Subject: Robot car kit for schools

Hello,

We supply schools with electronics teaching material and want a small two-wheel-drive robot car kit of our own. Pupils from twelve build it with hand tools and a soldering iron. As sold it has no electronics and simply runs straight ahead at a switch. Later the class adds its own motor driver, controller and sensors, and steers by driving the two wheels at different speeds. We expect to sell 20,000 a year and can pay 6 euros a kit ex works, without cells.

It runs on four AA cells (IEC R6, 6 V), indoors on smooth floors and 5-degree ramps, with up to 0.5 kg of boards and extras. It should reach 0.6 m/s unloaded. Ready to run, it must fit a tray 250 mm long, 180 mm wide and 75 mm deep, and weigh no more than 450 g with cells. Pupils will drive it into walls, so something must touch before wheels and boards do.

Schools stock spare drive units and wheels, and ours must interchange. The output shaft is 5.4 mm in diameter with flats 3.7 mm apart, and reaches 18.4 mm from the unit's middle on both sides. The unit is 18.8 mm thick, with two 3 mm through holes 17.5 mm apart, 20.5 mm behind the shaft. At 6 V it turns at 200 rpm unloaded and gives 0.08 N m stalled. Wheels go on and off by hand.

Classes measure travel with fork light sensors (body 13.6 x 5.6 mm, gap 5 mm), dropped in from above. We want a count every 12 mm or finer, also when the car is pushed by hand. The boards, often bare underneath, take M3 screws. Their hole patterns change most years, and we must follow without new tooling.

The maker is a plastics moulder with a laser cutter. The laser cuts no slot narrower than 0.6 of the sheet's thickness, and drive units are put together by hand, without jigs.

Kind regards

The designer's answer:

**Wheel size and the third support**

The heaviest case is 450 g of car plus 0.5 kg, or 9.3 N. On a 5-degree ramp, with 0.03 assumed for rolling resistance, it needs 9.3 x (0.087 + 0.03) = 1.09 N. With 65 mm wheels that is 1.09 x 0.0325 / 2 = 0.018 N m each. I allow 0.02 N m in steady running, a quarter of the stalled torque. Wheels of 75 mm, the most the tray takes, would ask 0.0204 N m. Wheels of 58 mm only just give 0.6 m/s at 200 rpm, with nothing left for sagging cells. So 65 mm it is, for 0.68 m/s.

Four driven wheels would double the drive units, the dearest thing in a 6 euro kit, and scrub in every turn. I use two and a bought swivel caster with a 25 mm nylon roller. Its swivel stands 113.8 mm behind the axle, with 14 mm of trail.

Starting backward at full torque tries to put the nose down. Two stalled wheels push with 2 x 0.08 / 0.0325 = 4.9 N. With the common centre of mass about 60 mm up, that tips with 0.29 N m. The car's own weight, centred about 43 mm behind the axle, holds back only 0.17 N m. A 0.5 kg load over the axle adds nothing, and the car tips. Placed 38 mm behind the axle, the load adds 0.19 N m and the nose stays up.

For a load further forward, two 35 mm nylon spacers hang under the nose as skids, 61 mm ahead of the axle and 9.2 mm above the floor. At the foot of a 5-degree ramp the floor rises 5.6 mm under them, so they pass with 3.6 mm to spare. The car can't tip over them either: about them its own weight holds back 0.40 N m, even with the load right above.

**A deck that follows the boards**

Hole patterns that change yearly rule out a moulded deck, so it is laser-cut. In 1.5 mm steel it would weigh 290 g against 87 g in 3 mm acrylic, and take the car to about 600 g. Acrylic also insulates bare boards, but steel screw heads stand 2.4 mm and the tabs 4.5 mm above it, so boards must sit higher, on spacers. The payload's 5 N at mid-span between gearboxes and caster, 76 mm apart, gives 95 N mm. Across the holder slots, 138 mm of width remains, and the stress is 0.5 MPa.

The body is 100 mm wide, so it passes between the tyres with 5 mm to spare each side. Ahead of the tyres it widens to a curved bumper and behind them to a rounded tail, both 164 mm wide, which is nearly 2 mm past each tyre. A bumper of 149 mm would leave the outer 5.5 mm of a tyre bare to a table leg or a glancing wall. The bumper's tip lies 47 mm ahead of the tyres. The tail ends 3 mm behind the caster's roller; 12 mm shorter, it would let the roller touch first in reverse.

The deck lies directly on the gearboxes, 44.2 mm above the floor, so weight goes straight into the housings. Each gearbox is bolted between two T-shaped tabs of the same 3 mm acrylic, which hang in slots and edge notches. Metal angles would need bending and more screws. The upper bolt's axis is 2.95 mm below the deck. An M3 nut measures 2.75 mm to its flat and 3.18 mm to its corner, so the deck keeps it from turning and the pupil needs only a screwdriver there.

**Forty-eight to one inside 18.8 mm**

I choose a size 130 brushed motor, 9,600 rpm at 6 V, so the ratio is 48. A motor parallel to the shaft would have to sit at least 30 mm behind it to clear the bolts' nuts, and gears that fit the box would need a third spindle to reach it. Laid along the car it needs a right-angle mesh. A worm does that in one stage, but a 48-tooth wheel of module 0.5 is 24 mm across and the box is 20.6 mm wide inside. A worm that slow also resists being pushed by hand.

So a 9-tooth motor pinion drives a 29-tooth crown gear, and three spur stages of 13:32 follow: 29/9 x (32/13)^3 = 48.1. All three share a centre distance of 11.25 mm, so the train needs only two spindles, and both compound gears come from one mould. The last mesh carries 0.08 / 0.008 = 10 N when stalled. On a 2.4 mm face, with a form factor of 0.3, that is 10 / (2.4 x 0.5 x 0.3) = 28 MPa, under half of acetal's yield of about 65 MPa. The earlier wheels, with less torque, are 1.6 mm wide. Allowing 55% efficiency, the motor must give 0.08 / 48.1 / 0.55 = 0.003 N m stalled.

The crown mesh is the delicate one, because its depth depends on case, gear and motor seat together. It has 0.12 mm of backlash, and a small pad stands 0.05 mm behind the crown to stop it tilting away.

The price leaves no room for ball bearings. The acetal shaft ends run greased in the ABS housing. When reversing throws nearly all the weight on the wheels, each takes about 4.3 N, 28.3 mm from the gearbox's middle. The outer bearing then carries 9 N on about 7 mm2, or 1.3 MPa, at 200 rpm; wear of the ABS is to be tested. The two shaft ends are joined by a cold-headed steel spindle. It takes 67 N mm of bending where it leaves the output gear, or 44 MPa in 2.5 mm wire, which is too much to ask of plastic for long.

Case and cover are moulded ABS with 1.4 mm walls round the gears. They clamp the front of the motor, and a moulded TPU strap pulls it against the bulkhead.

**Wheels and counting discs**

The rim is moulded ABS and the tyre natural rubber, stretched on. The hub stands 4.4 mm proud of the rim. If it were flush, the lip would lie 3.4 mm inside the outer ends of the motor screws' heads; as drawn it clears them by about 1 mm. The socket clears the shaft by 0.1 mm across the flats, and one low rib on each flat grips.

Twenty slots in a disc on the inboard shaft end give a count every pi x 65 / 20 = 10.2 mm. In 3 mm sheet the laser's narrowest slot is 1.8 mm, which leaves bars of 0.46 mm at the slots' inner ends. In 2 mm sheet I can cut 1.45 mm and keep 0.8 mm. The deck has a cross-shaped opening above each disc: one arm clears the disc's edge, the other takes the sensor's body.

**Cells, switch and leads**

The bought four-cell holder is 63 x 58 mm. Underneath, it would overlap each motor strap by about 2 mm, and behind the motors the caster's plate leaves only about 45 mm. It goes on top, where the cells stay below the tyres' height. A snap-in rocker switch sits ahead of it. Each motor's leads pass through two deck holes, which take any pull off the solder. The three black leads meet in a screw terminal under the deck, whose screws face down; a solder sleeve would need hot air. Two leads share one screw. The third, alone under the other, has its bared end folded double, since the terminal grips nothing thinner than 0.5 mm2 and a lead has 0.25.

**Building it**

The drive unit's gears, motor and cover all go into the case from one side. Two tapping screws close it; the strap and disc follow, then the leads are soldered. The pupil screws the caster on 12 mm spacers and the skids under the nose, drops the tabs in, bolts the drive units up, fits holder and switch, solders the red leads, clamps the black ones in their terminal and pushes the wheels on. For service, the wheel pulls off, and a drive unit comes out once its two bolts are undone, its red lead unsoldered and its black one unclamped.

**Check against the brief**

- Tray: met, 223 x 164 x 65 mm whichever way the caster stands.
- Mass: met on my estimate, 396 g with cells, which leaves 54 g for fuse, cut-outs and load plate.
- Payload: met only with its centre about 38 mm behind the axle. That is at the holder's front edge, so a heavy load needs a plate on standoffs over the cells. Reversing at full speed, when the motors can briefly exceed their stalled torque, is to be tested. A load centred further forward can drop the nose onto its skids, and one more than 34 mm ahead of the axle keeps it there.
- Ramp: met by calculation, 0.018 of 0.02 N m; motor heating is to be tested.
- Speed: not shown yet. With fresh cells I calculate 0.68 m/s at 6 V and about 0.64 m/s at the 5.7 V they hold with the motors running. Friction in the gears and the fuse's resistance, not counted here, take some of that and are to be tested. Half-used cells fall short of 0.6 m/s; the buyer must be asked whether reaching it with fresh ones will do.
- Straight ahead: open. Both wheels are wired forward, but a 1% difference in speed bends the path to a radius of 0.135 / 0.01 = 13.5 m. Drift is to be tested, and motors may need pairing.
- Walls: met with the nose up. Forward or in reverse, the deck then touches a flat wall first at any angle, and a table leg that stands in the car's way. With the nose down on its skids the car leans 8.5 degrees, and in reverse a caster roller that points backward reaches about 2 mm past the tail and touches first, so the tail must grow by 3 mm, which the tray allows. Only a leg already beside a tyre can touch it first, when the car turns. Acrylic is brittle, so bumper and tail need a crash test.
- Interchange: shaft, holes and thickness met, drawn at the brief's sizes, but unless stocked units have one, a 2 mm peg on the cover's face must go, and the gear spindle that ends in it must be shortened; 200 rpm not shown, as 9,600 / 48.1 leaves nothing for friction in the gears, and the motor may have to be faster. Stocked wheels are to be tested, and those with a flush hub are missed: pushed fully home, one can rub on the motor screws' heads. Thin-headed screws without outer tabs must free at least 4 mm there, and a ring 3 mm thick on the shaft must stop such a wheel, whose tyre would otherwise reach 1.2 mm into the deck between the tyres; that leaves it 5.8 mm of shaft, and whether the inner tabs hold alone is to be worked out. The 0.08 N m is to be tested at 6 V. With both wheels stalled, the cells drop to about 4.4 V and torque falls with them.
- Wheels by hand: to be tested; I estimate 40 N. Pushing a tight one on needs a thumb against the inner shaft end, to spare the gearbox floor. Pulling it off strains the cover, which is screwed only behind the shaft; if it gapes, a screw and nut through the nose lugs must hold it.
- Counting: 10.2 mm, met as long as the discs keep their masking paper, since clear acrylic passes light; sensor fit, the paper's shading and hand pushing to be tested.
- New hole patterns: met, only the laser's drawing changes. Laser limit: met, 1.45 mm against 1.2 mm in the discs, 3 mm against 1.8 mm elsewhere. Hand tools: met with screwdriver, spanner and soldering iron. Assembly without jigs: met, pressed parts run to stops and the disc is set by eye.
- Cost: not costed; 6 euros at 20,000 a year must be shown before release. Plain bearings, shared gears, laser-cut tabs, and a bought caster and holder serve it.

There is no fuse yet. Two stalled motors draw about 1.5 A, and the pupil must switch off before they get hot. A resettable fuse must go in at the holder against short circuits. A motor that draws 0.15 A idle and 1 A stalled at 6 V needs up to 0.15 + 0.85 / 4 = 0.36 A on a ramp; stalled together, each draws only twice that, too little to trip a fuse surely, so each needs a thermal cut-out on its can. The ratings of fuse and cut-outs, and the speed they cost, are to be tested.

The model that follows still has the outer tabs and the shorter tail, and lacks the load plate, board spacers, thin-headed screws, shaft rings, fuse and cut-outs. Each point holds up its release:

1. Short and stall a car with its fuse and cut-outs.
2. Ram the deck at both ends, and reverse the car fully loaded.
3. Try stocked wheels on one-tab units.

design.py (build123d, millimetres) builds the pieces and their assembly, and ends with product, the parts list, where each made piece names the folder of its shop programs. Its other words: bodies: what moves as one, the first standing still; joins: how the copies of a body hold; joints: a tree, each at 0 in the pose drawn; holds_by: the pair that keeps a setting, or hand, or load; couples: gears, screws, belts and cables; rolls: how it runs on the floor; springs: their two ends; cables: drawn only; order: each copy with the way it comes from, and how far; show: about six seconds of the product at work; along: threaded on before the wire is fixed; carries: the load of its use; yearly: how many are made in a year; spec: the ratings, loads, sizes and flows of such a product; drives: what moves each axis; tools: tool points with their payload. Part 1 of 2:

FILE: design.py
"""Two-wheel robot car kit, assembled. The drive axle is parallel to x at y = 0, and the bumper points to -y."""
import math

from build123d import *


UP = (Align.CENTER, Align.CENTER, Align.MIN)
DOWN = (Align.CENTER, Align.CENTER, Align.MAX)
SIDES = (1, -1)  # +x is the car's left side
FOUR_WAYS = [(angle, 0) for angle in (0, 90, 180, 270)]
DRAFT = 1.0
CORE_DRAFT = 0.6
PIN_TAPER = 0.1  # draft of a boss or core pin, on its radius

# Deck, in the car's x and y
SHEET = 3
DECK_HALF = 50
BUMPER_Y, BUMPER_HALF, BUMPER_DEPTH = -44.8, 82, 34.7  # wider than the tyres; the tail is as wide, and begins as far behind the axle
TAIL_Y, TAIL_DEPTH, DECK_CORNER = 64.3, 79, 3  # the tail's curve ends behind the caster's roller
M3_HOLE = 3.2
CASTER_Y, CASTER_HOLES = 113.8, (30, 24)
LEAD_HOLE, MOTOR_LEAD_HOLE = (14.1, 31.9), (37.7, 62.4)
SKID_AT, SKID_AF, SKID_L = (24, -60.8), 5.5, 35  # ends 9.2 above the floor, which rises 5.6 there at the foot of a 5-degree ramp
SPARE_HOLES = {  # diameter: places on the +x side
    3.0: [(45.3, 57.5), (45.3, 71.5)],
    M3_HOLE: [(7, -76.1), (47, -67.6), (53, -64.1), (59, -60.6), SKID_AT, (53, -50.2), (42.5, -36.2),
              (40, -29.4), (24, -22.5), (20, 113.7), (45.2, 119), (27, 125), (7, 125.8)],
    3.5: [(45.3, 41.5), (45.3, 47)],
    4.4: [MOTOR_LEAD_HOLE],
    4.8: [(33, -17.3), LEAD_HOLE],
}
CENTRE_HOLE_PITCH = 15
BIG_HOLE_D, BIG_HOLE_Y = 19, -49.6
SENSOR_SLOT_W = 3
FRONT_SLOT_L, FRONT_SLOT_Y = 65, -67.3
SIDE_SLOT_L, SIDE_SLOT_AT, SIDE_SLOT_ANGLE = 32.5, (50.2, -58.4), 30
WINDOW_L, WINDOW_W, WINDOW_PITCH = 8, 4, 8
FRONT_WINDOWS_AT, REAR_WINDOWS_AT = (33, -44.5), (40, 85.7)
CROSS_X, CROSS_LONG, CROSS_SHORT = 22.2, (6.4, 20), (14.2, 6)
TAB_SLOT, NOTCH_L = (3.3, 11.9), 12.4
HOLDER_Y, HOLDER_SLOT, HOLDER_SLOT_X = 68.4, (13, 3.4), 18.8
SWITCH_Y, SWITCH_CUT, SWITCH_RELIEF = 28.4, (8.5, 13.7), (4.4, 14.7)

# Motor tab: y = 0 is the underside of its head
TAB_HEAD, TAB_STEM = (14.4, 4.5), (11.5, 28)
TAB_HEAD_R, TAB_FOOT_R = 0.8, 2
# Hole and slot leave 0.4 of play each way, so that the gearbox is bolted home against any sheet from 2.6 to 3.4 thick.
TAB_HOLE, TAB_ADJUST, TAB_ADJUST_RISE = 3.8, (6.4, 3.4), 1

# Encoder disc
DISC_D, DISC_SLOTS, DISC_SLOT, DISC_SLOT_R = 24, 20, (3.1, 1.45), 8.75
DISC_T = 2  # the laser cuts no slot this narrow in the 3 mm sheet
DISC_SEAT = 0.5  # from the shaft's tip

# Gearmotor: origin on the output axis in the housing's seam, z outboard, y toward the motor
AXLE_Z = 32.5
GEARBOX_X = 39.2
BOX_W, BOX_HALF, BOX_WALL = 23.4, 9.4, 1.4
# The deck lies on the gearboxes, under the tabs' heads. It clears the flat of each upper nut by 0.2, and so is its nut trap:
# the plain nut is slid in flat side up, and only the screw is turned.
DECK_Z = AXLE_Z + BOX_W / 2
BOX_FRONT, BOX_END, BOX_CORNER = -11.4, 26, 5
BOX_FLOOR = BOX_HALF - BOX_WALL
BULKHEAD = 1.6
CRADLE_END, CRADLE_D, CRADLE_HALF, CRADLE_PLAY = 36.5, 22.5, 8.7, 0.2
CRADLE_RIB_X = 4.5  # crush ribs, which take up that play on the motor's flats when the halves are screwed shut
NOSE_LUG, NOSE_HOLE_D, NOSE_HOLE_Y = (5, 5, 1.4), 2.8, -13.9
MOUNT_Y, MOUNT_PITCH, MOUNT_HOLE, MOUNT_BOSS = 20.5, 17.5, 3.1, 5.2  # the TT motor's mounting face, for M3
BOX_SCREW_AT, BOX_SCREW_BOSS, BOX_SCREW_SEAT = (5.5, 23.2), 5.4, 7.6
BOX_SCREW_PILOT, BOX_SCREW_HOLE, BOX_SCREW_POCKET = 1.6, 2.2, 4.1
PEGS_AT, PEG_D, PEG_H, PEG_POST = [(8.1, -8.1), (9.2, 24.2)], 1.6, 2, 3.6
LOCATOR_D, LOCATOR_H = 4, 2
HOOK_Y, HOOK = 31, (3.4, 2.4, 2)
STRAP_W, STRAP_T, STRAP_START, STRAP_R, STRAP_TAPER = 9, 1, 27.5, 3.5, 0.25
STRAP_EYE = (8.5, 0.5)  # each end is thicker round its hook: length, extra thickness
STRAP_STRETCH = 0.4  # it is that much short at the motor and again at the hooks, and so pulls
SHAFT_D, SHAFT_FLATS, SHAFT_TIP = 5.4, 3.7, 18.4  # the TT motor's two-flat shaft
SHAFT_HOLE_D, SHAFT_HOLE_L = 1.8, 5.5
BEARING_D, JOURNAL_PLAY, JOURNAL_END = 6.6, 0.2, BOX_HALF + 0.2
THRUST_D, THRUST_T, SLEEVE_D, END_PLAY = 8, 1.2, 5, 0.1
GRIP = 0.04  # interference of a pressed-on plastic part's walls
BITE, CRUSH_R = 0.1, 0.3  # its crush ribs stand this far into the shaft, and grip when the walls come out loose
PUSH_PLAY, PUSH_BITE = 0.1, 0.07  # wheel and disc go on by hand: their walls clear the shaft, and one low rib grips each flat

# Gear train, 29/9 x (32/13)^3 = 48.1 to 1: 200 rpm at the wheel, 0.68 m/s, unloaded. Teeth and plain bores are greased
MODULE, PRESSURE_ANGLE, BACKLASH = 0.5, 20, 0.08
MOTOR_TEETH, CROWN_TEETH, PINION_TEETH, WHEEL_TEETH = 9, 29, 13, 32
MOTOR_SHIFT, PINION_SHIFT = 0.3, 0.25
STAGE, CROWN_STAGE = WHEEL_TEETH / PINION_TEETH, CROWN_TEETH / MOTOR_TEETH
CENTRES = MODULE * (PINION_TEETH + WHEEL_TEETH) / 2
SPINDLE_D, SPINDLE_L, SPINDLE_FOOT, GEAR_BORE, GEAR_LEAD = 2.5, 18, -8.3, 2.65, 0.3
SQUARE, SQUARE_L, SQUARE_LEAD, SOCKET_ROOM = 2, 4.5, 0.45, 0.3  # the output spindle's ends, and the room beyond their tips
MIDDLE_FOOT, MIDDLE_L = -2, 8.6  # its round middle
CROWN_BACK, CROWN_ROOT, CROWN_TIP = -4.5, -3.05, -1.9
CROWN_INNER, CROWN_OUTER, CROWN_R = 7.2, 8.3, 8.4  # radii of its teeth and its disc
CROWN_BACKLASH = 0.12  # all taken off its teeth: the depth of this mesh depends on case, crown gear and motor seat together
CROWN_SEAT_GAP = 0.02  # it is drawn as it runs, with the tooth force holding it on its boss
CROWN_PAD, CROWN_PAD_GAP = (1, 1.6), 0.05  # a pad behind the mesh keeps it from tilting away
WHEEL_FACE, GEAR_L = 1.6, 4.5
FIRST_GEAR_Z, SECOND_GEAR_Z, OUTPUT_GEAR_Z, OUTPUT_FACE = 0.55, 3.25, 5.2, 2.4
GATE_R, GATE_WELL, GATE_STUB = 5.2, (2.2, 0.4), (0.9, 0.3)  # each wheel is gated in a well in its back, outside the thrust faces
MOTOR_PINION_L, MOTOR_PINION_CAP, MOTOR_PINION_BITE = 4.5, 0.8, 0.08

# Size 130 motor: front face on z = 0. Only its outside is drawn.
MOTOR_D, MOTOR_FLATS, MOTOR_CAN, MOTOR_CAP = 20.1, 15.1, 20, 5
MOTOR_BOSS_D, MOTOR_BOSS_H, MOTOR_SHAFT_D, MOTOR_SHAFT_L = 6.1, 1.6, 2, 9
MOTOR_FLAT, MOTOR_FLAT_L = 1.5, 5  # across the flat on the shaft's end, and its length
MOTOR_TAIL_D, MOTOR_TAIL_H = 6.4, 1.5
MOTOR_NOTCH, MOTOR_LUG_W, BRUSH_BLOCK = (1.8, 4.2, 1.4), 2.6, (0.6, 2.4)
MOTOR_END = BOX_END + MOTOR_CAN + MOTOR_CAP
MOTOR_TAG_X, MOTOR_TAG_Z, MOTOR_TAG = 5.6, -21.3, (0.3, 3, 2)

# Wheel: origin in its middle, z outboard
WHEEL_X = 67.5
TYRE_D, WHEEL_W = 65, 25
LIP_D, LIP_T, BARREL_D, BARREL_WALL = 51, 1.4, 48.6, 1.3
RING_D, RING_Z, RING_T = 41.3, 4.4, 1.4
SPOKES, SPOKE_TIP_W, SPOKE_VALLEY, SPOKE_VALLEY_R = 5, 6, 9.9, 2.6
FACE_Z, FACE_DROP, SPOKE_T = 11.6, 1, 2.6
CUP_MOUTH_D, CUP_FLOOR_D, CUP_FLOOR_Z, CUP_WALL = 17, 13.6, 4.6, 1.6
CAP_STEPS = [(11.2, 0.8), (8, 1.4)]  # diameter, height above the cup's floor
PIP_D, PIP_R, DIMPLE_R = 1.2, 4.8, 12.5
RIB_T, RIB_Z, GUSSET_Z, EJECTOR_D, EJECTOR_R = 1.1, 3.4, -2, 2.6, 19
HUB_D, HUB_END = 11.7, -16.9  # the hub holds the rim's lip clear of the motor screws' heads
SOCKET_L = GEARBOX_X + SHAFT_TIP - WHEEL_X - HUB_END
TYRE_WALL, TYRE_CROWN, TYRE_STRETCH = 2.7, 0.7, 1.1
TREAD_PITCHES, TREAD_DEPTH, TREAD_RINGS, TREAD_GROOVE = 30, 1, (1.7, 6.6), 1.1
SIPE, SIPE_PITCH = (0.6, 3), 3.2

# Caster, a stock 25 mm swivel that is bought riveted and greased: origin on the swivel axis in the plate's top face, y toward the roller
SPACER_L, SPACER_AF = 12, 4.7
CASTER_Z = DECK_Z - SPACER_L
STEEL = 0.8
PLATE_CORNER, PLATE_HOLE, PLATE_HOLLOW, DISH_R = 4.3, 4, 1.8, 15.2
BALL_D, BALL_PLAY, FLANK = 2, 0.05, 25
UPPER_RACE, LOWER_RACE, UPPER_BALLS, LOWER_BALLS = 9.3, 6.9, 24, 18
SLOPE = math.tan(math.radians(FLANK))
RACE_BEND = STEEL / 2 + BALL_D / 2 + BALL_PLAY
RACE_GAP = RACE_BEND / math.cos(math.radians(FLANK))  # ball's centre to the apex of a race
UPPER_BALL_Z = -STEEL / 2 - RACE_GAP
LOWER_BALL_Z = UPPER_BALL_Z - 2 * RACE_GAP + (UPPER_RACE - LOWER_RACE) * SLOPE
DISH_DEPTH, DISH_SLOPE = 1.2, 1.7
FORK_R, FORK_SHOULDER, FORK_BEND, FORK_BACK, FORK_SKIRT = 13, 11, 0.8, 12.3, -7
FORK_TOP = UPPER_BALL_Z - RACE_GAP + (FORK_SHOULDER - UPPER_RACE) * SLOPE + STEEL / 2
FORK_SEAM = FORK_R - FORK_BEND - STEEL - 0.04  # the races end just inside the bend
FORK_GAP, FORK_EYE, FORK_KNEE = 14.6, 3.6, 11.2
CUP_R, CUP_RISE = 9.5, 0.7
CUP_Z = LOWER_BALL_Z - RACE_GAP + CUP_RISE - STEEL / 2  # underside of its middle
KINGPIN_D, KINGPIN_HEAD, KINGPIN_TAIL, KINGPIN_UPSET = 6, (10.5, 1), 4.5, (6.8, 1)
TRAIL, ROLLER_D, ROLLER_W, ROLLER_CROWN = 14, 25, 13.4, 1
ROLLER_Z = ROLLER_D / 2 - CASTER_Z
ROLLER_HUB = 0.35
PIN_D, PIN_TAIL, PIN_HEAD, PIN_UPSET, PIN_PLAY = 3.8, 3, (5.6, 1.2), (4.8, 0.9), 0.2

# Cell holder for four IEC R6 (AA) cells, bought with its contacts and leads: origin in the middle of its underside, cells along y.
CELL_D, CELL_L, CELL_PIP = 14.3, 50.3, (5.1, 1.2)
BAY_PITCH = 15.2
BAYS = [BAY_PITCH * k for k in (1.5, 0.5, -0.5, -1.5)]
TRAY, TRAY_FLOOR, TRAY_END, TRAY_SIDE, TRAY_CORNER = (63, 58, 15), 1.8, 1.6, 1.2, 5
TRAY_SIDE_H, TRAY_SLOT = 6, (9, 1.6)
WING_SPAN, WING_H, WING_CATCH = (8.5, 24), 14.2, 0.7  # two wings on each side wall curve that far over the outer cell
DIVIDER_T, DIVIDER_LOW, DIVIDER_HIGH, DIVIDER_RAMP = 0.65, 5, 9.5, 10.5
HOLDER_SCREW_L = 10
CELL_Z = TRAY_FLOOR + CELL_D / 2
WALL_Y = TRAY[1] / 2 - TRAY_END
STRIP, STRIP_W, TAG_EYE, TAG_EYE_D = 0.3, 7.4, 4.1, 1.2
TAG_OUTLINE = [(-3.7, -3.7, 3), (3.7, -3.7, 3), (3.7, 1.8, 3), (1.3, 5.8, 1), (-1.3, 5.8, 1), (-3.7, 1.8, 3)]  # x, y, corner radius
EYELET_D, EYELET_WALL, EYELET_ROLL, EYELET_RECESS = 2.5, 0.25, (4, 0.5), (6.5, 0.5)  # hollow, and rolled over in a recess of the wall
EYELET_FLANGE = (4.6, 0.4)  # at a minus end it clamps the spring's eye
STUD_SEAT, STUD_CUP = 0.5, (5.6, 7.2, 0.4)  # at a plus end it is dished for the cell's pip: floor, rim, depth
SPRING_WIRE, SPRING_COILS, SPRING_RADII = 0.5, 4, (1.55, 3.5, 2.1)  # eye, base, tip
SPRING_L = 2 * (WALL_Y - STRIP) - STUD_SEAT - CELL_L  # 10.5 when free; at 0.8 N/mm it presses with 5.7 N
SPRING_PRESS = 0.2
SUNK_HEAD = (5.5, 1.65)  # ISO 7046 M3

# Rocker switch, KCD11 size: the rim's underside on z = 0, the rocker tips about x
SWITCH_RIM, SWITCH_BODY, SWITCH_TILT = (10.5, 15, 1.5), (8.2, 13.2, 10.5), 11
SWITCH_PINS, SWITCH_PIN, SWITCH_EYE = (0, 5), (2.8, 0.8, 6), 1.4
SWITCH_DIMPLE = (1.4, 2)  # diameter, and depth under the rim

# Leads
LEAD_D, LEAD_BEND, LEAD_PITCH = 1.4, 4.5, 1.8
SPLICE_L, SPLICE_W, SPLICE_Y = 14, 7, 42  # the screw terminal that joins the three black leads
SPLICE_TOWER, SPLICE_SCREW = (6, 7.5), (3.2, 3)  # diameter and length of its two screw towers, and of the holes in them


def mirrored(places):
    return [(side * x, y) for x, y in places for side in SIDES]


def polar(radius, angle):
    return radius * math.cos(angle), radius * math.sin(angle)


def two_flats(diameter, flats):
    with BuildSketch() as section:
        Circle(diameter / 2)
        Rectangle(diameter + 1, flats, mode=Mode.INTERSECT)
    return section.sketch


def crush_ribs(across, places, bite=BITE):
    """Section of the ribs in a socket for a shaft of that size; places: each rib's direction, and its offset along the wall."""
    with BuildSketch() as ribs:
        with Locations(*[Rot(0, 0, angle) * Pos(across / 2 - bite + CRUSH_R, offset) for angle, offset in places]):
            Circle(CRUSH_R)
    return ribs.sketch


def turned(points):
    """A section of (radius, z) points, ready to revolve about z."""
    with BuildSketch(Plane.XZ) as section:
        Polygon(*points, align=None)
    return section.sketch


def half_tooth(teeth, shift, radius):
    """Half the angle that an involute tooth takes up at that radius."""
    pitch, angle = MODULE * teeth / 2, math.radians(PRESSURE_ANGLE)
    local = math.acos(min(1, pitch * math.cos(angle) / radius))
    at_pitch = (math.pi / 2 + 2 * shift * math.tan(angle)) / teeth - BACKLASH / (4 * pitch)
    return at_pitch + math.tan(angle) - angle - math.tan(local) + local


def gear_outline(teeth, shift, tip_relief=0.0):
    """Involute teeth, the first one pointing to +y."""
    pitch, angle = MODULE * teeth / 2, math.radians(PRESSURE_ANGLE)
    base, tip, root = pitch * math.cos(angle), pitch + MODULE * (1 + shift) - tip_relief, pitch - MODULE * (1.25 - shift)
    start = max(base, root)

    def half(radius):
        return half_tooth(teeth, shift, radius)

    flank = (start, (start + tip) / 2, tip)
    with BuildSketch() as outline:
        with BuildLine():
            for k in range(teeth):
                mid, step = math.pi / 2 + 2 * math.pi * k / teeth, 2 * math.pi / teeth
                for way in SIDES:
                    ThreePointArc(*[polar(r, mid + way * half(r)) for r in flank])
                    if base > root:
                        Line(polar(root, mid + way * half(root)), polar(base, mid + way * half(base)))
                Line(polar(tip, mid - half(tip)), polar(tip, mid + half(tip)))
                Line(polar(root, mid + half(root)), polar(root, mid + step - half(root)))
        make_face()
    return outline.sketch


def sheet_face(line, offset_by):
    """One face of a round pressing, from the (radius, z) corners of its middle line; its bends match the balls."""
    points = [Vector(p) for p in line]
    ways = [(b - a).normalized() for a, b in zip(points, points[1:])]
    normals = [Vector(-w.Y, w.X) for w in ways]
    edges, here = [], points[0] + normals[0] * offset_by
    for corner, before, after, n0, n1 in zip(points[1:], ways, ways[1:], normals, normals[1:]):
        turn = math.atan2(before.cross(after).Z, before.dot(after))
        run = RACE_BEND * math.tan(abs(turn) / 2)
        start, end = corner - before * run + n0 * offset_by, corner + after * run + n1 * offset_by
        edges += [Edge.make_line(here, start), Edge.make_tangent_arc(start, before, end)]
        here = end
    return [*edges, Edge.make_line(here, points[-1] + normals[-1] * offset_by)]


def pressing(line, upper=STEEL / 2, lower=-STEEL / 2):
    """The section of a round pressing, ready to revolve about z."""
    top, bottom = sheet_face(line, upper), sheet_face(line, lower)
    ends = [Edge.make_line(top[0] @ 0, bottom[0] @ 0), Edge.make_line(top[-1] @ 1, bottom[-1] @ 1)]
    return Plane.XZ * Face(Wire([*top, *bottom, *ends]))


# ---------------------------------------------------------------- acrylic

def make_deck():
    """Clear acrylic, with its tan masking paper left on."""
    with BuildPart() as deck:
        with BuildSketch() as plan:
            with BuildLine():
                EllipticalCenterArc((0, BUMPER_Y), BUMPER_HALF, BUMPER_DEPTH, start_angle=180, arc_size=180)
                EllipticalCenterArc((0, TAIL_Y), BUMPER_HALF, TAIL_DEPTH, start_angle=0, arc_size=180)
                for side in SIDES:  # in between the tyres, and out again behind them
                    Polyline((side * BUMPER_HALF, BUMPER_Y), (side * DECK_HALF, BUMPER_Y), (side * DECK_HALF, -BUMPER_Y),
                             (side * BUMPER_HALF, -BUMPER_Y), (side * BUMPER_HALF, TAIL_Y))
            make_face()
            fillet(plan.vertices().filter_by(lambda v: v.Y < TAIL_Y - 1), DECK_CORNER)
        extrude(amount=SHEET)
        with BuildSketch():  # openings on the centre line
            with Locations((0, BIG_HOLE_Y)):
                Circle(BIG_HOLE_D / 2)
            with Locations((0, FRONT_SLOT_Y)):
                SlotOverall(FRONT_SLOT_L, SENSOR_SLOT_W)
            with GridLocations(0, CENTRE_HOLE_PITCH, 1, 3):
                Circle(M3_HOLE / 2)
            with Locations((0, SWITCH_Y)):  # KCD11 panel cut-out, relieved for the snap arms
                Rectangle(*SWITCH_CUT)
                Rectangle(*SWITCH_RELIEF)
            with Locations((0, CASTER_Y)), GridLocations(*CASTER_HOLES, 2, 2):
                Circle(M3_HOLE / 2)
        extrude(amount=SHEET, mode=Mode.SUBTRACT)
        with BuildSketch():  # openings in pairs
            for diameter, places in SPARE_HOLES.items():
                with Locations(*places):
                    Circle(diameter / 2)
            with Locations(SIDE_SLOT_AT):
                SlotOverall(SIDE_SLOT_L, SENSOR_SLOT_W, rotation=SIDE_SLOT_ANGLE)
            with Locations(FRONT_WINDOWS_AT), GridLocations(WINDOW_PITCH, 0, 3, 1):
                Rectangle(WINDOW_W, WINDOW_L)
            with Locations(REAR_WINDOWS_AT), GridLocations(0, WINDOW_PITCH, 1, 3):
                Rectangle(WINDOW_L, WINDOW_W)
            with Locations((CROSS_X, 0)):  # room for the encoder disc and a fork sensor
                Rectangle(*CROSS_LONG)
                Rectangle(*CROSS_SHORT)
            with Locations((GEARBOX_X - BOX_HALF - SHEET / 2, MOUNT_Y)):
                Rectangle(*TAB_SLOT)
            with Locations((GEARBOX_X + BOX_HALF + SHEET / 2, MOUNT_Y)):
                Rectangle(TAB_SLOT[0], NOTCH_L)
            with Locations((HOLDER_SLOT_X, HOLDER_Y)):
                SlotOverall(*HOLDER_SLOT)
            mirror(about=Plane.YZ)
        extrude(amount=SHEET, mode=Mode.SUBTRACT)
    return deck.part


def make_motor_tab():
    axle = AXLE_Z - DECK_Z - SHEET
    with BuildPart() as tab:
        with BuildSketch() as plan:
            Rectangle(*TAB_HEAD, align=(Align.CENTER, Align.MIN))
            Rectangle(*TAB_STEM, align=(Align.CENTER, Align.MAX))
            fillet(plan.vertices().group_by(Axis.Y)[-1], TAB_HEAD_R)
            fillet(plan.vertices().group_by(Axis.Y)[0], TAB_FOOT_R)
            with Locations((0, axle + MOUNT_PITCH / 2 + TAB_ADJUST_RISE)):
                SlotOverall(*TAB_ADJUST, rotation=90, mode=Mode.SUBTRACT)
            with Locations((0, axle - MOUNT_PITCH / 2)):
                Circle(TAB_HOLE / 2, mode=Mode.SUBTRACT)
        extrude(amount=SHEET)
    return tab.part


def make_encoder_disc():
    bore = two_flats(SHAFT_D + PUSH_PLAY, SHAFT_FLATS + PUSH_PLAY) - crush_ribs(SHAFT_FLATS, FOUR_WAYS[1::2], PUSH_BITE)
    with BuildPart() as disc:
        with BuildSketch():
            Circle(DISC_D / 2)
            with PolarLocations(DISC_SLOT_R, DISC_SLOTS):
                Rectangle(*DISC_SLOT, mode=Mode.SUBTRACT)
            add(bore, mode=Mode.SUBTRACT)
        extrude(amount=DISC_T)
    return disc.part


# ---------------------------------------------------------------- gearmotor

def box_plan(front, end, width, corner=0):
    with BuildSketch() as plan:
        with Locations((0, (front + end) / 2)):
            Rectangle(width, end - front)
        if corner:
            fillet(plan.vertices().group_by(Axis.Y)[0], corner)
    return plan.sketch


def cradle(diameter, flats, start, end, draft):
    """Half of the motor's section along y, with drafted ends."""
    section, plan = Plane.XZ * two_flats(diameter, flats), box_plan(start, end, 2 * diameter)
    with BuildPart() as body:
        extrude(section, amount=2 * end, both=True)
        extrude(plan, amount=diameter, taper=draft, mode=Mode.INTERSECT)
    return body.part


def housing_half():
    """What case and cover share: seam on z = 0, broad face toward +z."""
    outside = box_plan(BOX_FRONT, BOX_END, BOX_W, BOX_CORNER)
    room = box_plan(BOX_FRONT + BOX_WALL, BOX_END - BULKHEAD, BOX_W - 2 * BOX_WALL, BOX_CORNER - BOX_WALL)
    lug = box_plan(BOX_FRONT - NOSE_LUG[1], BOX_FRONT + BOX_WALL / 2, NOSE_LUG[0])
    neck = cradle(CRADLE_D, 2 * CRADLE_HALF, BOX_END - BULKHEAD / 2, CRADLE_END, DRAFT)
    pocket = cradle(MOTOR_D + CRADLE_PLAY, MOTOR_FLATS + CRADLE_PLAY, BOX_END - END_PLAY, MOTOR_END, CORE_DRAFT)
    mounts, ribs = mirrored([(MOUNT_PITCH / 2, MOUNT_Y)]), crush_ribs(MOTOR_FLATS, [(90, side * CRADLE_RIB_X) for side in SIDES], GRIP)
    with BuildPart() as hollow:
        extrude(room, amount=BOX_FLOOR, taper=DRAFT)
        fillet(hollow.faces().sort_by(Axis.Z)[-1].edges().filter_by(lambda e: e.center().Y < MOUNT_Y), 0.4)
        for places, diameter in ((mounts, MOUNT_BOSS), (mirrored([BOX_SCREW_AT]), BOX_SCREW_BOSS), (mirrored(PEGS_AT), PEG_POST)):
            with Locations(*places):
                Cone(diameter / 2, diameter / 2 + PIN_TAPER, BOX_FLOOR, align=UP, mode=Mode.SUBTRACT)
    gear_room = hollow.part.solids().sort_by(SortBy.VOLUME)[-1]  # the corners behind the bosses stay solid
    with BuildPart() as half:
        extrude(outside, amount=BOX_HALF, taper=DRAFT)
        fillet(half.faces().sort_by(Axis.Z)[-1].edges().filter_by(lambda e: e.center().Y < BOX_END - 1), 0.5)
        add(neck)
        extrude(lug, amount=NOSE_LUG[2], taper=DRAFT)
        add([gear_room, pocket], mode=Mode.SUBTRACT)
        with BuildSketch(Plane.XZ.offset(END_PLAY - BOX_END)):
            add(ribs)
        extrude(amount=BOX_END + 1 - CRADLE_END)
        with Locations(Location((0, BOX_END - BULKHEAD / 2, 0), (90, 0, 0))):  # seats the motor's boss, size for size
            Cylinder(MOTOR_BOSS_D / 2, BULKHEAD + 1, mode=Mode.SUBTRACT)
        with BuildSketch(Plane.YZ):  # hook for the strap, with a ramp toward the motor
            with Locations((HOOK_Y, CRADLE_HALF)):
                Polygon((0, 0), (HOOK[1], 0), (HOOK[1] / 3, HOOK[2]), (0, HOOK[2]), align=None)
        extrude(amount=HOOK[0] / 2, both=True)
        with BuildSketch():
            Circle(BEARING_D / 2)
            with Locations((0, NOSE_HOLE_Y)):
                Circle(NOSE_HOLE_D / 2)
        extrude(amount=BOX_HALF, mode=Mode.SUBTRACT)
        with Locations(*mounts):
            Cone(MOUNT_HOLE / 2 + PIN_TAPER, MOUNT_HOLE / 2, BOX_HALF, align=UP, mode=Mode.SUBTRACT)
        with Locations((0, 0, BOX_FLOOR)):  # lead-in for the journal
            Cone(BEARING_D / 2 + 0.3, BEARING_D / 2, 0.3, align=UP, mode=Mode.SUBTRACT)
    return half.part


def make_gearbox_case():
    """The inboard half. It is fitted turned over, so its z is the gearmotor's -z."""
    half, boss_top, ribs = housing_half(), CROWN_SEAT_GAP - CROWN_BACK, crush_ribs(SPINDLE_D, FOUR_WAYS)
    with BuildPart() as case:
        add(half)
        with Locations((0, CENTRES, boss_top)):  # carries the spindle and the crown gear
            Cone(SLEEVE_D / 2, SLEEVE_D / 2 + PIN_TAPER, BOX_FLOOR - boss_top, align=UP)
            Cylinder((SPINDLE_D - GRIP) / 2, -SPINDLE_FOOT - boss_top, align=UP, mode=Mode.SUBTRACT)
        extrude(Pos(0, CENTRES, boss_top) * ribs, amount=-SPINDLE_FOOT - boss_top)
        with Locations((0, CENTRES, boss_top)):
            Cone(SPINDLE_D / 2 + 0.3, SPINDLE_D / 2 - BITE - 0.05, 0.45, align=UP, mode=Mode.SUBTRACT)
        with BuildSketch(Plane.XY.offset(CROWN_PAD_GAP - CROWN_BACK)), Locations((0, CENTRES + CROWN_OUTER - CROWN_PAD[1] / 2)):
            SlotOverall(CROWN_PAD[1], CROWN_PAD[0], rotation=90)
        extrude(amount=BOX_FLOOR + CROWN_BACK, taper=-CORE_DRAFT)
        with Locations(*mirrored(PEGS_AT)):
            Cylinder(PEG_D / 2, PEG_H, align=DOWN)
        chamfer(case.edges().group_by(Axis.Z)[0], 0.3)
        with Locations(*mirrored([BOX_SCREW_AT])):
            Cone(BOX_SCREW_PILOT / 2 + 0.03, BOX_SCREW_PILOT / 2 - 0.04, BOX_FLOOR - 1, align=UP, mode=Mode.SUBTRACT)
    return case.part


def make_gearbox_cover():
    half, boss_foot = housing_half(), SECOND_GEAR_Z + GEAR_L + END_PLAY
    with BuildPart() as cover:
        add(half)
        with Locations((0, CENTRES, BOX_HALF)):
            Cone(LOCATOR_D / 2 + 0.05, LOCATOR_D / 2, LOCATOR_H, align=UP)
        fillet(cover.edges().group_by(Axis.Z)[-1], 0.4)
        with Locations((0, CENTRES, boss_foot)):  # the spindle's upper seat
            Cylinder(SLEEVE_D / 2, BOX_FLOOR - boss_foot, align=UP)
            Cylinder((SPINDLE_D + END_PLAY) / 2, SPINDLE_FOOT + SPINDLE_L + 0.3 - boss_foot, align=UP, mode=Mode.SUBTRACT)
            Cone(SPINDLE_D / 2 + 0.3, (SPINDLE_D + END_PLAY) / 2, 0.3, align=UP, mode=Mode.SUBTRACT)
        with Locations(*mirrored(PEGS_AT)):
            Cylinder((PEG_D + END_PLAY) / 2, PEG_H + 0.4, align=UP, mode=Mode.SUBTRACT)
        with Locations(*mirrored([BOX_SCREW_AT])):
            Cone(BOX_SCREW_HOLE / 2 + PIN_TAPER, BOX_SCREW_HOLE / 2, BOX_SCREW_SEAT, align=UP, mode=Mode.SUBTRACT)
            with Locations((0, 0, BOX_SCREW_SEAT)):
                Cylinder(BOX_SCREW_POCKET / 2, BOX_HALF, align=UP, mode=Mode.SUBTRACT)
    return cover.part


def make_motor_pinion():
    """The shaft's flat drives it. The bore is at the shaft's size, and only three low ribs grip, which strain the 0.8 wall by under 1%.
    The closed end stops on the shaft's tip."""
    teeth = gear_outline(MOTOR_TEETH, MOTOR_SHIFT, tip_relief=0.05)
    ribs = crush_ribs(MOTOR_SHAFT_D, [(angle, 0) for angle in (30, 150, 270)], MOTOR_PINION_BITE)
    with BuildPart() as pinion:
        extrude(teeth, amount=MOTOR_PINION_L + MOTOR_PINION_CAP)
        with BuildSketch():
            Circle(MOTOR_SHAFT_D / 2)
            split(bisect_by=Plane.ZX.offset(MOTOR_FLAT - MOTOR_SHAFT_D / 2), keep=Keep.BOTTOM)
            add(ribs, mode=Mode.SUBTRACT)
        extrude(amount=MOTOR_PINION_L, mode=Mode.SUBTRACT)
        Cone(MOTOR_SHAFT_D / 2 + 0.1, MOTOR_SHAFT_D / 2 - BITE - 0.05, 0.5, align=UP, mode=Mode.SUBTRACT)
    return pinion.part


def gate_well():
    """The hollow in a wheel's back, which lies on z = 0, round the stub that the torn gate leaves."""
    diameter, depth = GATE_WELL
    with BuildPart() as well:
        with Locations((GATE_R, 0, depth)):
            Cone(diameter / 2, diameter / 2 - depth / 2, depth, align=DOWN)
            Cone(GATE_STUB[0] / 2, GATE_STUB[0] / 2 + 0.02, GATE_STUB[1], align=DOWN, mode=Mode.SUBTRACT)
    return well.part


def face_tooth(radius):
    """Section of a crown tooth at that radius: the rack that rolls on the motor's pinion there."""
    rolling, base = radius / CROWN_STAGE, MODULE * MOTOR_TEETH / 2 * math.cos(math.radians(PRESSURE_ANGLE))
    half = rolling * (math.pi / MOTOR_TEETH - half_tooth(MOTOR_TEETH, MOTOR_SHIFT, rolling)) - CROWN_BACKLASH / 2
    root, tip = (half - (z + rolling) * math.tan(math.acos(base / rolling)) for z in (CROWN_ROOT, CROWN_TIP))
    return (-root, CROWN_ROOT), (root, CROWN_ROOT), (tip, CROWN_TIP), (-tip, CROWN_TIP)


def make_crown_gear():
    """Face teeth for the motor's pinion, and the first spur pinion; z as in the gearmotor."""
    teeth, well = gear_outline(PINION_TEETH, PINION_SHIFT), gate_well()
    with BuildPart() as tooth:
        for radius in (CROWN_INNER, (CROWN_INNER + CROWN_OUTER) / 2, CROWN_OUTER):
            with BuildSketch(Plane.YZ.offset(radius)):
                Polygon(*face_tooth(radius), align=None)
        loft()
    with BuildPart() as crown:
        with Locations((0, 0, CROWN_BACK)):
            Cylinder(CROWN_R, CROWN_ROOT - CROWN_BACK, align=UP)
        with PolarLocations(0, CROWN_TEETH, start_angle=90):
            add(tooth.part)
        extrude(Plane.XY.offset(CROWN_ROOT) * teeth, amount=SECOND_GEAR_Z - END_PLAY - CROWN_ROOT)
        Hole(GEAR_BORE / 2)
        chamfer(crown.edges().filter_by(GeomType.CIRCLE).group_by(Axis.Z)[0].sort_by(SortBy.RADIUS)[0], GEAR_LEAD)
        with Locations((0, 0, CROWN_BACK)):
            add(well, mode=Mode.SUBTRACT)
    return crown.part


def make_compound_gear():
    wheel, pinion, well = gear_outline(WHEEL_TEETH, -PINION_SHIFT), gear_outline(PINION_TEETH, PINION_SHIFT), gate_well()
    with BuildPart() as gear:
        extrude(wheel, amount=WHEEL_FACE)
        extrude(pinion, amount=GEAR_L)
        Hole(GEAR_BORE / 2)
        Cone(GEAR_BORE / 2 + GEAR_LEAD, GEAR_BORE / 2, GEAR_LEAD, align=UP, mode=Mode.SUBTRACT)
        add(well, mode=Mode.SUBTRACT)
    return gear.part


def spindle_square(grip=0):
    """Section of the output spindle's ends: four flats on the round wire."""
    with BuildSketch() as section:
        Circle((SPINDLE_D - grip) / 2)
        Rectangle(SQUARE - grip, SQUARE - grip, mode=Mode.INTERSECT)
    return section.sketch


def output_stub(mouth, shoulder):
    """Thrust collar, journal and two-flat end of the output shaft toward +z; and its two hollows.
    The spindle's round middle enters at mouth and stops at shoulder, where the square socket begins. Ribs along the corners grip both."""
    flats, socket = two_flats(SHAFT_D, SHAFT_FLATS), Plane.XY.offset(shoulder) * spindle_square(GRIP)
    ribs = Plane.XY.offset(mouth) * crush_ribs(SPINDLE_D, [(45 + angle, 0) for angle, _ in FOUR_WAYS])
    with BuildPart() as stub:
        with Locations((0, 0, BOX_FLOOR - END_PLAY)):
            Cylinder(THRUST_D / 2, THRUST_T, align=DOWN)
            Cylinder((BEARING_D - JOURNAL_PLAY) / 2, JOURNAL_END - BOX_FLOOR + END_PLAY, align=UP)
        extrude(Plane.XY.offset(JOURNAL_END) * flats, amount=SHAFT_TIP - JOURNAL_END)
        chamfer(stub.faces().sort_by(Axis.Z)[-1].edges(), 0.3)
    with BuildPart() as hollows:
        extrude(socket, amount=SQUARE_L + SOCKET_ROOM, dir=(0, 0, 1))
        with Locations((0, 0, mouth)):
            Cylinder((SPINDLE_D - GRIP) / 2, shoulder - mouth, align=UP)
        extrude(ribs, amount=SHAFT_TIP, dir=(0, 0, 1), mode=Mode.SUBTRACT)
        with Locations((0, 0, mouth)):
            Cone(SPINDLE_D / 2 + 0.3, SPINDLE_D / 2 - BITE - 0.05, 0.45, align=UP)
        with Locations((0, 0, SHAFT_TIP)):
            Cylinder(SHAFT_HOLE_D / 2, SHAFT_HOLE_L, align=DOWN)
    return stub.part, hollows.part


def make_output_gear():
    """Last wheel and outboard shaft end in one; z as in the gearmotor."""
    wheel, well = gear_outline(WHEEL_TEETH, -PINION_SHIFT), gate_well()
    stub, hollows = output_stub(OUTPUT_GEAR_Z, MIDDLE_FOOT + MIDDLE_L)
    with BuildPart() as gear:
        extrude(Plane.XY.offset(OUTPUT_GEAR_Z) * wheel, amount=OUTPUT_FACE)
        add(stub)
        add(hollows, mode=Mode.SUBTRACT)
        with Locations((0, 0, OUTPUT_GEAR_Z)):
            add(well, mode=Mode.SUBTRACT)
    return gear.part


def make_shaft_end():
    """The inboard end, for the encoder disc; its sleeve takes the first compound gear's thrust. Fitted turned over."""
    mouth = END_PLAY - FIRST_GEAR_Z
    stub, hollows = output_stub(mouth, -MIDDLE_FOOT)
    with BuildPart() as end:
        with Locations((0, 0, mouth)):
            Cone(SLEEVE_D / 2, SLEEVE_D / 2 + PIN_TAPER, BOX_FLOOR - 1 - mouth, align=UP)
        add(stub)
        add(hollows, mode=Mode.SUBTRACT)
    return end.part


def make_output_spindle():
    """The first compound gear idles on its round middle. Its square ends key the two shaft ends together,
    and its shoulders set their end play"""
    square = spindle_square()
    with BuildPart() as spindle:
        extrude(Plane.XY.offset(-SQUARE_L) * square, amount=MIDDLE_L + 2 * SQUARE_L)
        Cylinder(SPINDLE_D / 2, MIDDLE_L, align=UP)
        with BuildSketch(Plane.XZ) as blank:  # lead-ins
            with Locations((0, -SQUARE_L)):
                Rectangle(SPINDLE_D / 2, MIDDLE_L + 2 * SQUARE_L, align=Align.MIN)
            chamfer(blank.vertices().group_by(Axis.X)[-1], SQUARE_LEAD)
        revolve(axis=Axis.Z, mode=Mode.INTERSECT)
    return spindle.part


def strap_side(grow):
    """Side view of the room inside the strap, grown by that much."""
    back, mouth = MOTOR_END - STRAP_STRETCH + grow, CRADLE_HALF + END_PLAY + grow
    with BuildSketch(Plane.YZ) as side:
        Polygon((STRAP_START, -mouth), (back, STRAP_TAPER - mouth), (back, mouth - STRAP_TAPER), (STRAP_START, mouth), align=None)
        fillet(side.vertices().group_by(Axis.X)[-1], STRAP_R + grow)
    return side.sketch


def make_motor_strap():
    """In the gearmotor's frame: hooked on both halves, it holds the motor against the bulkhead."""
    outside, inside, eyes = strap_side(STRAP_T), strap_side(0), strap_side(STRAP_T + STRAP_EYE[1])
    with BuildPart() as strap:
        extrude(eyes, amount=STRAP_W / 2, both=True)
        split(bisect_by=Plane.ZX.offset(STRAP_START + STRAP_EYE[0]), keep=Keep.BOTTOM)
        extrude(outside, amount=STRAP_W / 2, both=True)
        extrude(inside, amount=STRAP_W / 2, both=True, mode=Mode.SUBTRACT)
        with Locations((0, HOOK_Y + STRAP_STRETCH + HOOK[1] / 2, 0)):
            Box(HOOK[0] + 0.4, HOOK[1], 4 * CRADLE_HALF, mode=Mode.SUBTRACT)
        with Locations(Location((0, MOTOR_END, 0), (90, 0, 0))):
            Cylinder(MOTOR_TAIL_D / 2 + 0.1, 4 * STRAP_T, mode=Mode.SUBTRACT)
    return strap.part


def make_motor_can():
    section = two_flats(MOTOR_D, MOTOR_FLATS)
    with BuildPart() as can:
        extrude(section, amount=-MOTOR_CAN)
        fillet(can.faces().sort_by(Axis.Z)[-1].edges(), 0.9)
        Cylinder(MOTOR_BOSS_D / 2, MOTOR_BOSS_H, align=UP)
        with Locations((0, 0, -MOTOR_CAN)), GridLocations(MOTOR_D, 0, 2, 1):  # notches for the end cap's keys
            Box(*MOTOR_NOTCH, align=UP, mode=Mode.SUBTRACT)
        with Locations((0, 0, MOTOR_NOTCH[2] - MOTOR_CAN)), GridLocations(MOTOR_D - 1.3, 0, 2, 1):  # lugs, bent over the end cap
            Box(0.5, MOTOR_LUG_W, MOTOR_NOTCH[2] + 2, align=DOWN)
        Hole(MOTOR_SHAFT_D / 2 + 0.02)
    return can.part


def make_motor_cap():
    section = Plane.XY.offset(-MOTOR_CAN) * two_flats(MOTOR_D, MOTOR_FLATS)
    with BuildPart() as keys:
        with Locations((0, 0, -MOTOR_CAN)), GridLocations(MOTOR_D, 0, 2, 1):
            Box(*MOTOR_NOTCH, align=UP)
        extrude(section, amount=MOTOR_CAP, mode=Mode.INTERSECT)
    with BuildPart() as cap:
        extrude(section, amount=-MOTOR_CAP)
        fillet(cap.faces().sort_by(Axis.Z)[0].edges(), 2.4)
        add(keys.part)
        with Locations((0, 0, -MOTOR_CAN - MOTOR_CAP)):
            Cylinder(MOTOR_TAIL_D / 2, MOTOR_TAIL_H, align=DOWN)
        with Locations((0, -MOTOR_FLATS / 2, -MOTOR_CAN)):  # brush holder, between the tags
            Box(2 * MOTOR_TAG_X - MOTOR_TAG[0], 2 * BRUSH_BLOCK[0], BRUSH_BLOCK[1], align=DOWN)
        with Locations((0, 0, -MOTOR_CAN)), GridLocations(MOTOR_D, 0, 2, 1):  # grooves for the can's lugs
            Box(MOTOR_NOTCH[0], MOTOR_LUG_W + 0.2, 2 * MOTOR_CAP, mode=Mode.SUBTRACT)
        Hole(MOTOR_SHAFT_D / 2 + 0.02)
    return cap.part


def make_motor_tag():
    """Solder terminal: it stands on y = 0 and points to -y."""
    with BuildPart() as tag:
        Box(*MOTOR_TAG, align=(Align.CENTER, Align.MAX, Align.CENTER))
        with Locations(Location((0, 1 - MOTOR_TAG[1], 0), (0, 90, 0))):
            Cylinder(0.5, 1, mode=Mode.SUBTRACT)
    return tag.part


def make_motor_shaft():
    with BuildPart() as shaft:
        with Locations((0, 0, MOTOR_SHAFT_L)):
            Cylinder(MOTOR_SHAFT_D / 2, MOTOR_SHAFT_L + MOTOR_CAN + MOTOR_CAP + MOTOR_TAIL_H + 0.6, align=DOWN)
        chamfer(shaft.edges().filter_by(GeomType.CIRCLE), 0.2)
        with Locations((0, MOTOR_FLAT, MOTOR_SHAFT_L)):
            Box(MOTOR_SHAFT_D, MOTOR_SHAFT_D, MOTOR_FLAT_L, align=DOWN, mode=Mode.SUBTRACT)
    return shaft.part


def make_gear_spindle():
    with BuildPart() as pin:
        Cylinder(SPINDLE_D / 2, SPINDLE_L, align=UP)
        chamfer(pin.edges().filter_by(GeomType.CIRCLE), 0.25)
    return pin.part


# ---------------------------------------------------------------- wheel

def rim_windows():
    """The five openings between the spokes, out to the barrel's middle."""
    reach = (BARREL_D - BARREL_WALL) / 2
    corners = []
    for k in range(SPOKES):
        mid, spread = 2 * math.pi * k / SPOKES, math.asin(SPOKE_TIP_W / 2 / (reach + 1))
        corners += [polar(reach + 1, mid - 0.9 * spread), polar(reach + 1, mid + 0.9 * spread), polar(SPOKE_VALLEY, mid + math.pi / SPOKES)]
    with BuildSketch() as star:
        Polygon(*corners, align=None)
        fillet(star.vertices().filter_by(lambda v: math.hypot(v.X, v.Y) < reach), SPOKE_VALLEY_R)
    with BuildSketch() as windows:
        Circle(reach)
        add(star.sketch, mode=Mode.SUBTRACT)
    return windows.sketch


def make_rim():
    half, lip, barrel = WHEEL_W / 2, LIP_D / 2, BARREL_D / 2
    bore, mid, cup_back = barrel - BARREL_WALL, barrel - BARREL_WALL / 2, CUP_FLOOR_Z - CUP_WALL
    hoop = turned([(lip, half), (lip - 1.2, half), (lip - 1.4, half - 0.9), (bore + 0.1, half - 1.1), (bore - 0.05, RING_Z + RING_T / 2),
                   (bore + 0.2, 0.7 - half), (lip - 1.3, 0.5 - half), (lip - 1.1, -half), (lip, -half),
                   (lip, LIP_T - 0.2 - half), (barrel, LIP_T - half), (barrel, half - LIP_T), (lip, half - LIP_T + 0.2)])
    dish = turned([(0, CUP_FLOOR_Z), (CUP_FLOOR_D / 2, CUP_FLOOR_Z), (CUP_MOUTH_D / 2, FACE_Z), (DIMPLE_R + 1, FACE_Z),
                   (mid - 0.1, FACE_Z - FACE_DROP), (mid - 0.1, FACE_Z - FACE_DROP - SPOKE_T), (DIMPLE_R + 1, FACE_Z - SPOKE_T),
                   (CUP_MOUTH_D / 2 + CUP_WALL, FACE_Z - SPOKE_T), (CUP_FLOOR_D / 2 + 1.2, cup_back), (0, cup_back)])
    windows, spoke_back = rim_windows(), FACE_Z - SPOKE_T + 0.2
    ribs = Plane.XY.offset(HUB_END) * crush_ribs(SHAFT_FLATS, FOUR_WAYS[1::2], PUSH_BITE)
    with BuildPart() as socket:  # fits the TT motor's shaft; the flats drive, so only the round sides have draft
        with Locations((0, 0, HUB_END)):
            Cone(SHAFT_D / 2 + 0.08, SHAFT_D / 2 + 0.01, SOCKET_L, align=UP)
            Box(2 * SHAFT_D, SHAFT_FLATS + PUSH_PLAY, SOCKET_L, align=UP, mode=Mode.INTERSECT)
        extrude(ribs, amount=SOCKET_L, mode=Mode.SUBTRACT)
    lead_in = Plane.XY.offset(HUB_END) * two_flats(SHAFT_D + 0.6, SHAFT_FLATS + 0.6)
    coring = Plane.XY.offset(HUB_END + SOCKET_L) * two_flats(SHAFT_D - 1, SHAFT_FLATS - GRIP)
    with BuildPart() as rib:  # behind each spoke, with an ejector boss and a gusset up the barrel
        with BuildSketch(Plane.XZ):
            Polygon((CUP_FLOOR_D / 2 + 0.5, RIB_Z), (EJECTOR_R + 1, RIB_Z), (mid, GUSSET_Z), (mid, spoke_back), (CUP_MOUTH_D / 2 + 0.5, spoke_back), align=None)
        extrude(amount=RIB_T, both=True)
        with BuildSketch(Plane.YZ), Locations((0, GUSSET_Z - 1)):
            Trapezoid(RIB_T + 0.2, spoke_back - GUSSET_Z + 1, 90 - CORE_DRAFT, rotation=180, align=(Align.CENTER, Align.MAX))
        extrude(amount=lip, mode=Mode.INTERSECT)
        with Locations((EJECTOR_R, 0, RIB_Z - 0.6)):
            Cone(EJECTOR_D / 2 - PIN_TAPER, EJECTOR_D / 2, spoke_back - RIB_Z + 0.6, align=UP)
    with BuildPart() as rim:
        revolve(dish, Axis.Z)
        extrude(windows, amount=half, mode=Mode.SUBTRACT)
        with BuildSketch(Plane.XY.offset(RING_Z)):  # the ring that shows behind the windows
            add(windows)
            Circle(RING_D / 2, mode=Mode.SUBTRACT)
        extrude(amount=RING_T)
        with PolarLocations(0, SPOKES):
            add(rib.part)
        revolve(hoop, Axis.Z)
        with Locations((0, 0, HUB_END)):
            Cone(HUB_D / 2, HUB_D / 2 + 0.2, cup_back - HUB_END, align=UP)
        with Locations((0, 0, CUP_FLOOR_Z)):  # dummy hub cap and wheel nuts
            for diameter, height in CAP_STEPS:
                Cone(diameter / 2, diameter / 2 - 0.3, height, align=UP)
            with PolarLocations(PIP_R, SPOKES, start_angle=180 / SPOKES):
                Cone(PIP_D / 2, PIP_D / 2 - 0.1, CAP_STEPS[1][1], align=UP)
        with Locations((0, 0, FACE_Z)), PolarLocations(DIMPLE_R, SPOKES):
            Cone(PIP_D / 2 - 0.2, PIP_D / 2, 0.3, align=DOWN, mode=Mode.SUBTRACT)
        add(socket.part, mode=Mode.SUBTRACT)
        extrude(lead_in, amount=0.45, taper=45, mode=Mode.SUBTRACT)
        extrude(coring, amount=cup_back + 0.6 - HUB_END - SOCKET_L, taper=CORE_DRAFT, mode=Mode.SUBTRACT)
    return rim.part


def tyre_skin(inset):
    """The tyre's outer line from flank to flank, moved inward by inset."""
    half, top = WHEEL_W / 2 - inset, TYRE_D / 2 - inset
    shoulder, flank = (top - TYRE_CROWN, half - 2.6 + inset / 2), (top - 3.6 + inset / 2, half)
    with BuildLine() as line:
        crown = ThreePointArc((shoulder[0], -shoulder[1]), (top, 0), shoulder)
        TangentArc(shoulder, flank, tangent=crown % 1)
        TangentArc((shoulder[0], -shoulder[1]), (flank[0], -half), tangent=-(crown % 0))
    return line.line, flank

def make_tyre():
    seat, lip, bead = (BARREL_D - TYRE_STRETCH) / 2, LIP_D / 2, WHEEL_W / 2 - LIP_T
    (outside, flank), (under_tread, low_flank) = tyre_skin(0), tyre_skin(TREAD_DEPTH)
    inner_top, inner_side = TYRE_D / 2 - TYRE_WALL, WHEEL_W / 2 - TYRE_WALL
    with BuildSketch(Plane.XZ) as section:
        with BuildLine():
            add(outside)
            crown = ThreePointArc((inner_top - 0.5, 2 - inner_side), (inner_top, 0), (inner_top - 0.5, inner_side - 2))
            for way in SIDES:
                Polyline(*[(r, way * z) for r, z in (flank, (lip, flank[1] - 0.3), (lip, bead + 0.2), (seat, bead), (seat, bead - 2.4), (inner_top - 2.6, inner_side))])
                TangentArc((inner_top - 0.5, way * (inner_side - 2)), (inner_top - 2.6, way * inner_side), tangent=(crown % 1) if way > 0 else -(crown % 0))
        make_face()
    with BuildSketch(Plane.XZ) as layer:  # all that lies above the floor of the grooves
        with BuildLine():
            add(under_tread)
            Polyline(low_flank, (low_flank[0], WHEEL_W), (TYRE_D, WHEEL_W), (TYRE_D, -WHEEL_W), (low_flank[0], -WHEEL_W), (low_flank[0], -low_flank[1]))
        make_face()
    inner, outer = TREAD_RINGS
    with BuildPart() as grooves:  # one pitch of one side: a slanted groove, and a shoulder notch between two sipes
        with BuildSketch(Plane.YZ.offset(TYRE_D / 2 - 2.2)):
            Polygon((-2.2, inner), (-1, inner), (1.6, outer), (0.4, outer), align=None)
            Polygon((-2.8, outer), (-1.5, outer), (-0.9, WHEEL_W / 2), (-1.8, WHEEL_W / 2), align=None)
            with Locations((-1.4, WHEEL_W / 2 - 1)), GridLocations(SIPE_PITCH, 0, 2, 1):
                Rectangle(*SIPE)
        extrude(amount=4)
        revolve(layer.sketch, Axis.Z, mode=Mode.INTERSECT)
    other_side = Rot(0, 0, 180 / TREAD_PITCHES) * mirror(grooves.part, Plane.XY)
    with BuildSketch(Plane.XZ) as rings:  # four grooves all round
        with Locations(*[(TYRE_D / 2, way * z) for z in TREAD_RINGS for way in SIDES]):
            Rectangle(6, TREAD_GROOVE)
        add(layer.sketch_local, mode=Mode.INTERSECT)
    with BuildPart() as tyre:
        revolve(section.sketch - rings.sketch, Axis.Z)
        with PolarLocations(0, TREAD_PITCHES):
            add([grooves.part, other_side], mode=Mode.SUBTRACT)
    return tyre.part


# ---------------------------------------------------------------- caster

def plate_line(start, end):
    top, low, run = -STEEL / 2, -STEEL / 2 - DISH_DEPTH, DISH_DEPTH / SLOPE
    return [(start, low), (UPPER_RACE - run, low), (UPPER_RACE, top), (UPPER_RACE + run, low), (DISH_R - DISH_SLOPE, low), (DISH_R, top), (end, top)]


def crown_line(start, end):
    low, high = UPPER_BALL_Z - RACE_GAP, LOWER_BALL_Z + RACE_GAP
    return [(start, high - CUP_RISE), (LOWER_RACE - CUP_RISE / SLOPE, high - CUP_RISE), (LOWER_RACE, high), (UPPER_RACE, low),
            (FORK_SHOULDER, FORK_TOP - STEEL / 2), (end, FORK_TOP - STEEL / 2)]


def cup_line(start, end):
    high, run = CUP_Z + STEEL / 2, CUP_RISE / SLOPE
    return [(start, high), (LOWER_RACE - run, high), (LOWER_RACE, high - CUP_RISE), (LOWER_RACE + run, high), (end, high)]


def plate_outline():
    width = CASTER_HOLES[1] + 2 * PLATE_CORNER
    with BuildSketch() as plan:
        with BuildLine():
            x, y = CASTER_HOLES[0] / 2, CASTER_HOLES[1] / 2
            reach = x + PLATE_CORNER - PLATE_HOLLOW  # each short side is one arc, tangent to the corners
            radius = (y ** 2 + (reach - x) ** 2 - PLATE_CORNER ** 2) / (2 * PLATE_HOLLOW)
            touch = Vector(x, y) + Vector(reach + radius - x, -y).normalized() * PLATE_CORNER
            Line((0, width / 2), (x, width / 2))
            TangentArc((x, width / 2), touch, tangent=(1, 0))
            ThreePointArc(touch, (reach, 0), (touch.X, -touch.Y))
            TangentArc((x, -width / 2), (touch.X, -touch.Y), tangent=(1, 0))
            Line((x, -width / 2), (0, -width / 2))
            mirror(about=Plane.YZ)
        make_face()
    return plan.sketch


def make_caster_plate():
    section, outline = pressing(plate_line(KINGPIN_TAIL / 2 + 0.05, CASTER_HOLES[0])), plate_outline()
    with BuildPart() as plate:
        revolve(section, Axis.Z)
        extrude(outline, amount=SPACER_L, both=True, mode=Mode.INTERSECT)
        with GridLocations(*CASTER_HOLES, 2, 2):
            Hole(PLATE_HOLE / 2)
    return plate.part


def fork_form(inset, back, depth):
    """The fork's outer face as a solid, or with inset = STEEL its inner face: a horseshoe that narrows to the legs."""
    radius, leg = FORK_R - inset, FORK_GAP / 2 + STEEL - inset
    knee = Vector(FORK_GAP / 2 + STEEL, FORK_KNEE)
    way = math.atan2(knee.Y, knee.X) - math.acos(FORK_R / knee.length)  # where the wall leaves the round crown
    leave = polar(radius, way)
    meet = (leg, (radius - leg * math.cos(way)) / math.sin(way))
    with BuildPart() as form:
        with BuildSketch(Plane.XY.offset(FORK_TOP - inset)) as plan:
            with BuildLine():
                ThreePointArc(leave, (0, -radius), (-leave[0], leave[1]))
                Polyline(leave, meet, (leg, back), (-leg, back), (-leg, meet[1]), (-leave[0], leave[1]))
            make_face()
            fillet(plan.vertices().filter_by(lambda v: abs(v.Y - meet[1]) < 0.01), 2 + inset)
        extrude(amount=-depth)
        fillet(form.faces().sort_by(Axis.Z)[-1].edges().filter_by(lambda e: e.center().Y < back - 0.01), FORK_BEND + STEEL - inset)
    return form.part


def make_caster_fork():
    depth = FORK_EYE - ROLLER_Z
    outside, inside = fork_form(0, 2 * TRAIL, depth), fork_form(STEEL, 2 * TRAIL, depth)
    races = pressing(crown_line((KINGPIN_D + PIN_PLAY) / 2, FORK_SEAM))
    with BuildPart() as fork:
        add(outside)
        add(inside, mode=Mode.SUBTRACT)
        Cylinder(FORK_SEAM, 2 * depth, mode=Mode.SUBTRACT)
        revolve(races, Axis.Z)
        with BuildSketch(Plane.YZ) as side:  # skirt in front, legs swept back to the axle
            with BuildLine():
                front, rear = (Vector(TRAIL, ROLLER_Z) + polar(FORK_EYE, math.radians(angle)) for angle in (235, 20))
                Polyline(rear, (FORK_BACK, FORK_TOP - 2), (FORK_BACK, 0), (-FORK_R - 1, 0), (-FORK_R - 1, FORK_SKIRT), (-FORK_R / 2, FORK_SKIRT), front)
                ThreePointArc(front, (TRAIL, ROLLER_Z - FORK_EYE), rear)
            make_face()
            fillet(side.vertices().sort_by_distance((-FORK_R / 2, FORK_SKIRT))[0], 8)
        extrude(amount=FORK_R + 1, both=True, mode=Mode.INTERSECT)
        for side, diameter in zip(SIDES, (PIN_TAIL, PIN_D)):
            with Locations(Location((0, TRAIL, ROLLER_Z), (0, 90 * side, 0))):
                Cylinder(diameter / 2 + 0.05, FORK_R, align=UP, mode=Mode.SUBTRACT)
    return fork.part


def make_caster_cup():
    section = pressing(cup_line(KINGPIN_D / 2 + 0.05, CUP_R))
    with BuildPart() as cup:
        revolve(section, Axis.Z)
    return cup.part


def rivet_line(head, steps, upset):
    """(radius, z) round a rivet along +z: its head below the first step, then (diameter, from, to) steps, then the upset end."""
    foot, top = steps[0][1], steps[-1][2]
    line = [(0, foot - head[1]), (head[0] / 2 - 0.4, foot - head[1]), (head[0] / 2, foot - head[1] + 0.3), (head[0] / 2, foot)]
    line += [(diameter / 2, z) for diameter, *ends in steps for z in ends]
    return [*line, (upset[0] / 2, top), (upset[0] / 2, top + upset[1] - 0.3), (upset[0] / 2 - 0.4, top + upset[1]), (0, top + upset[1])]


KINGPIN = (KINGPIN_HEAD, [(KINGPIN_D, CUP_Z, -DISH_DEPTH - STEEL), (KINGPIN_TAIL, -DISH_DEPTH - STEEL, -DISH_DEPTH)], KINGPIN_UPSET)
ROLLER_PIN = (PIN_HEAD, [(PIN_D, -FORK_GAP / 2 - STEEL, FORK_GAP / 2), (PIN_TAIL, FORK_GAP / 2, FORK_GAP / 2 + STEEL)], PIN_UPSET)


def set_rivet(sizes):
    section = turned(rivet_line(*sizes))
    with BuildPart() as rivet:
        revolve(section, Axis.Z)
    return rivet.part


def make_kingpin():
    """Its shoulder sets the play of both ball rows."""
    return set_rivet(KINGPIN)


def make_roller_pin():
    """Its shoulder keeps the legs from pinching the roller."""
    return set_rivet(ROLLER_PIN)
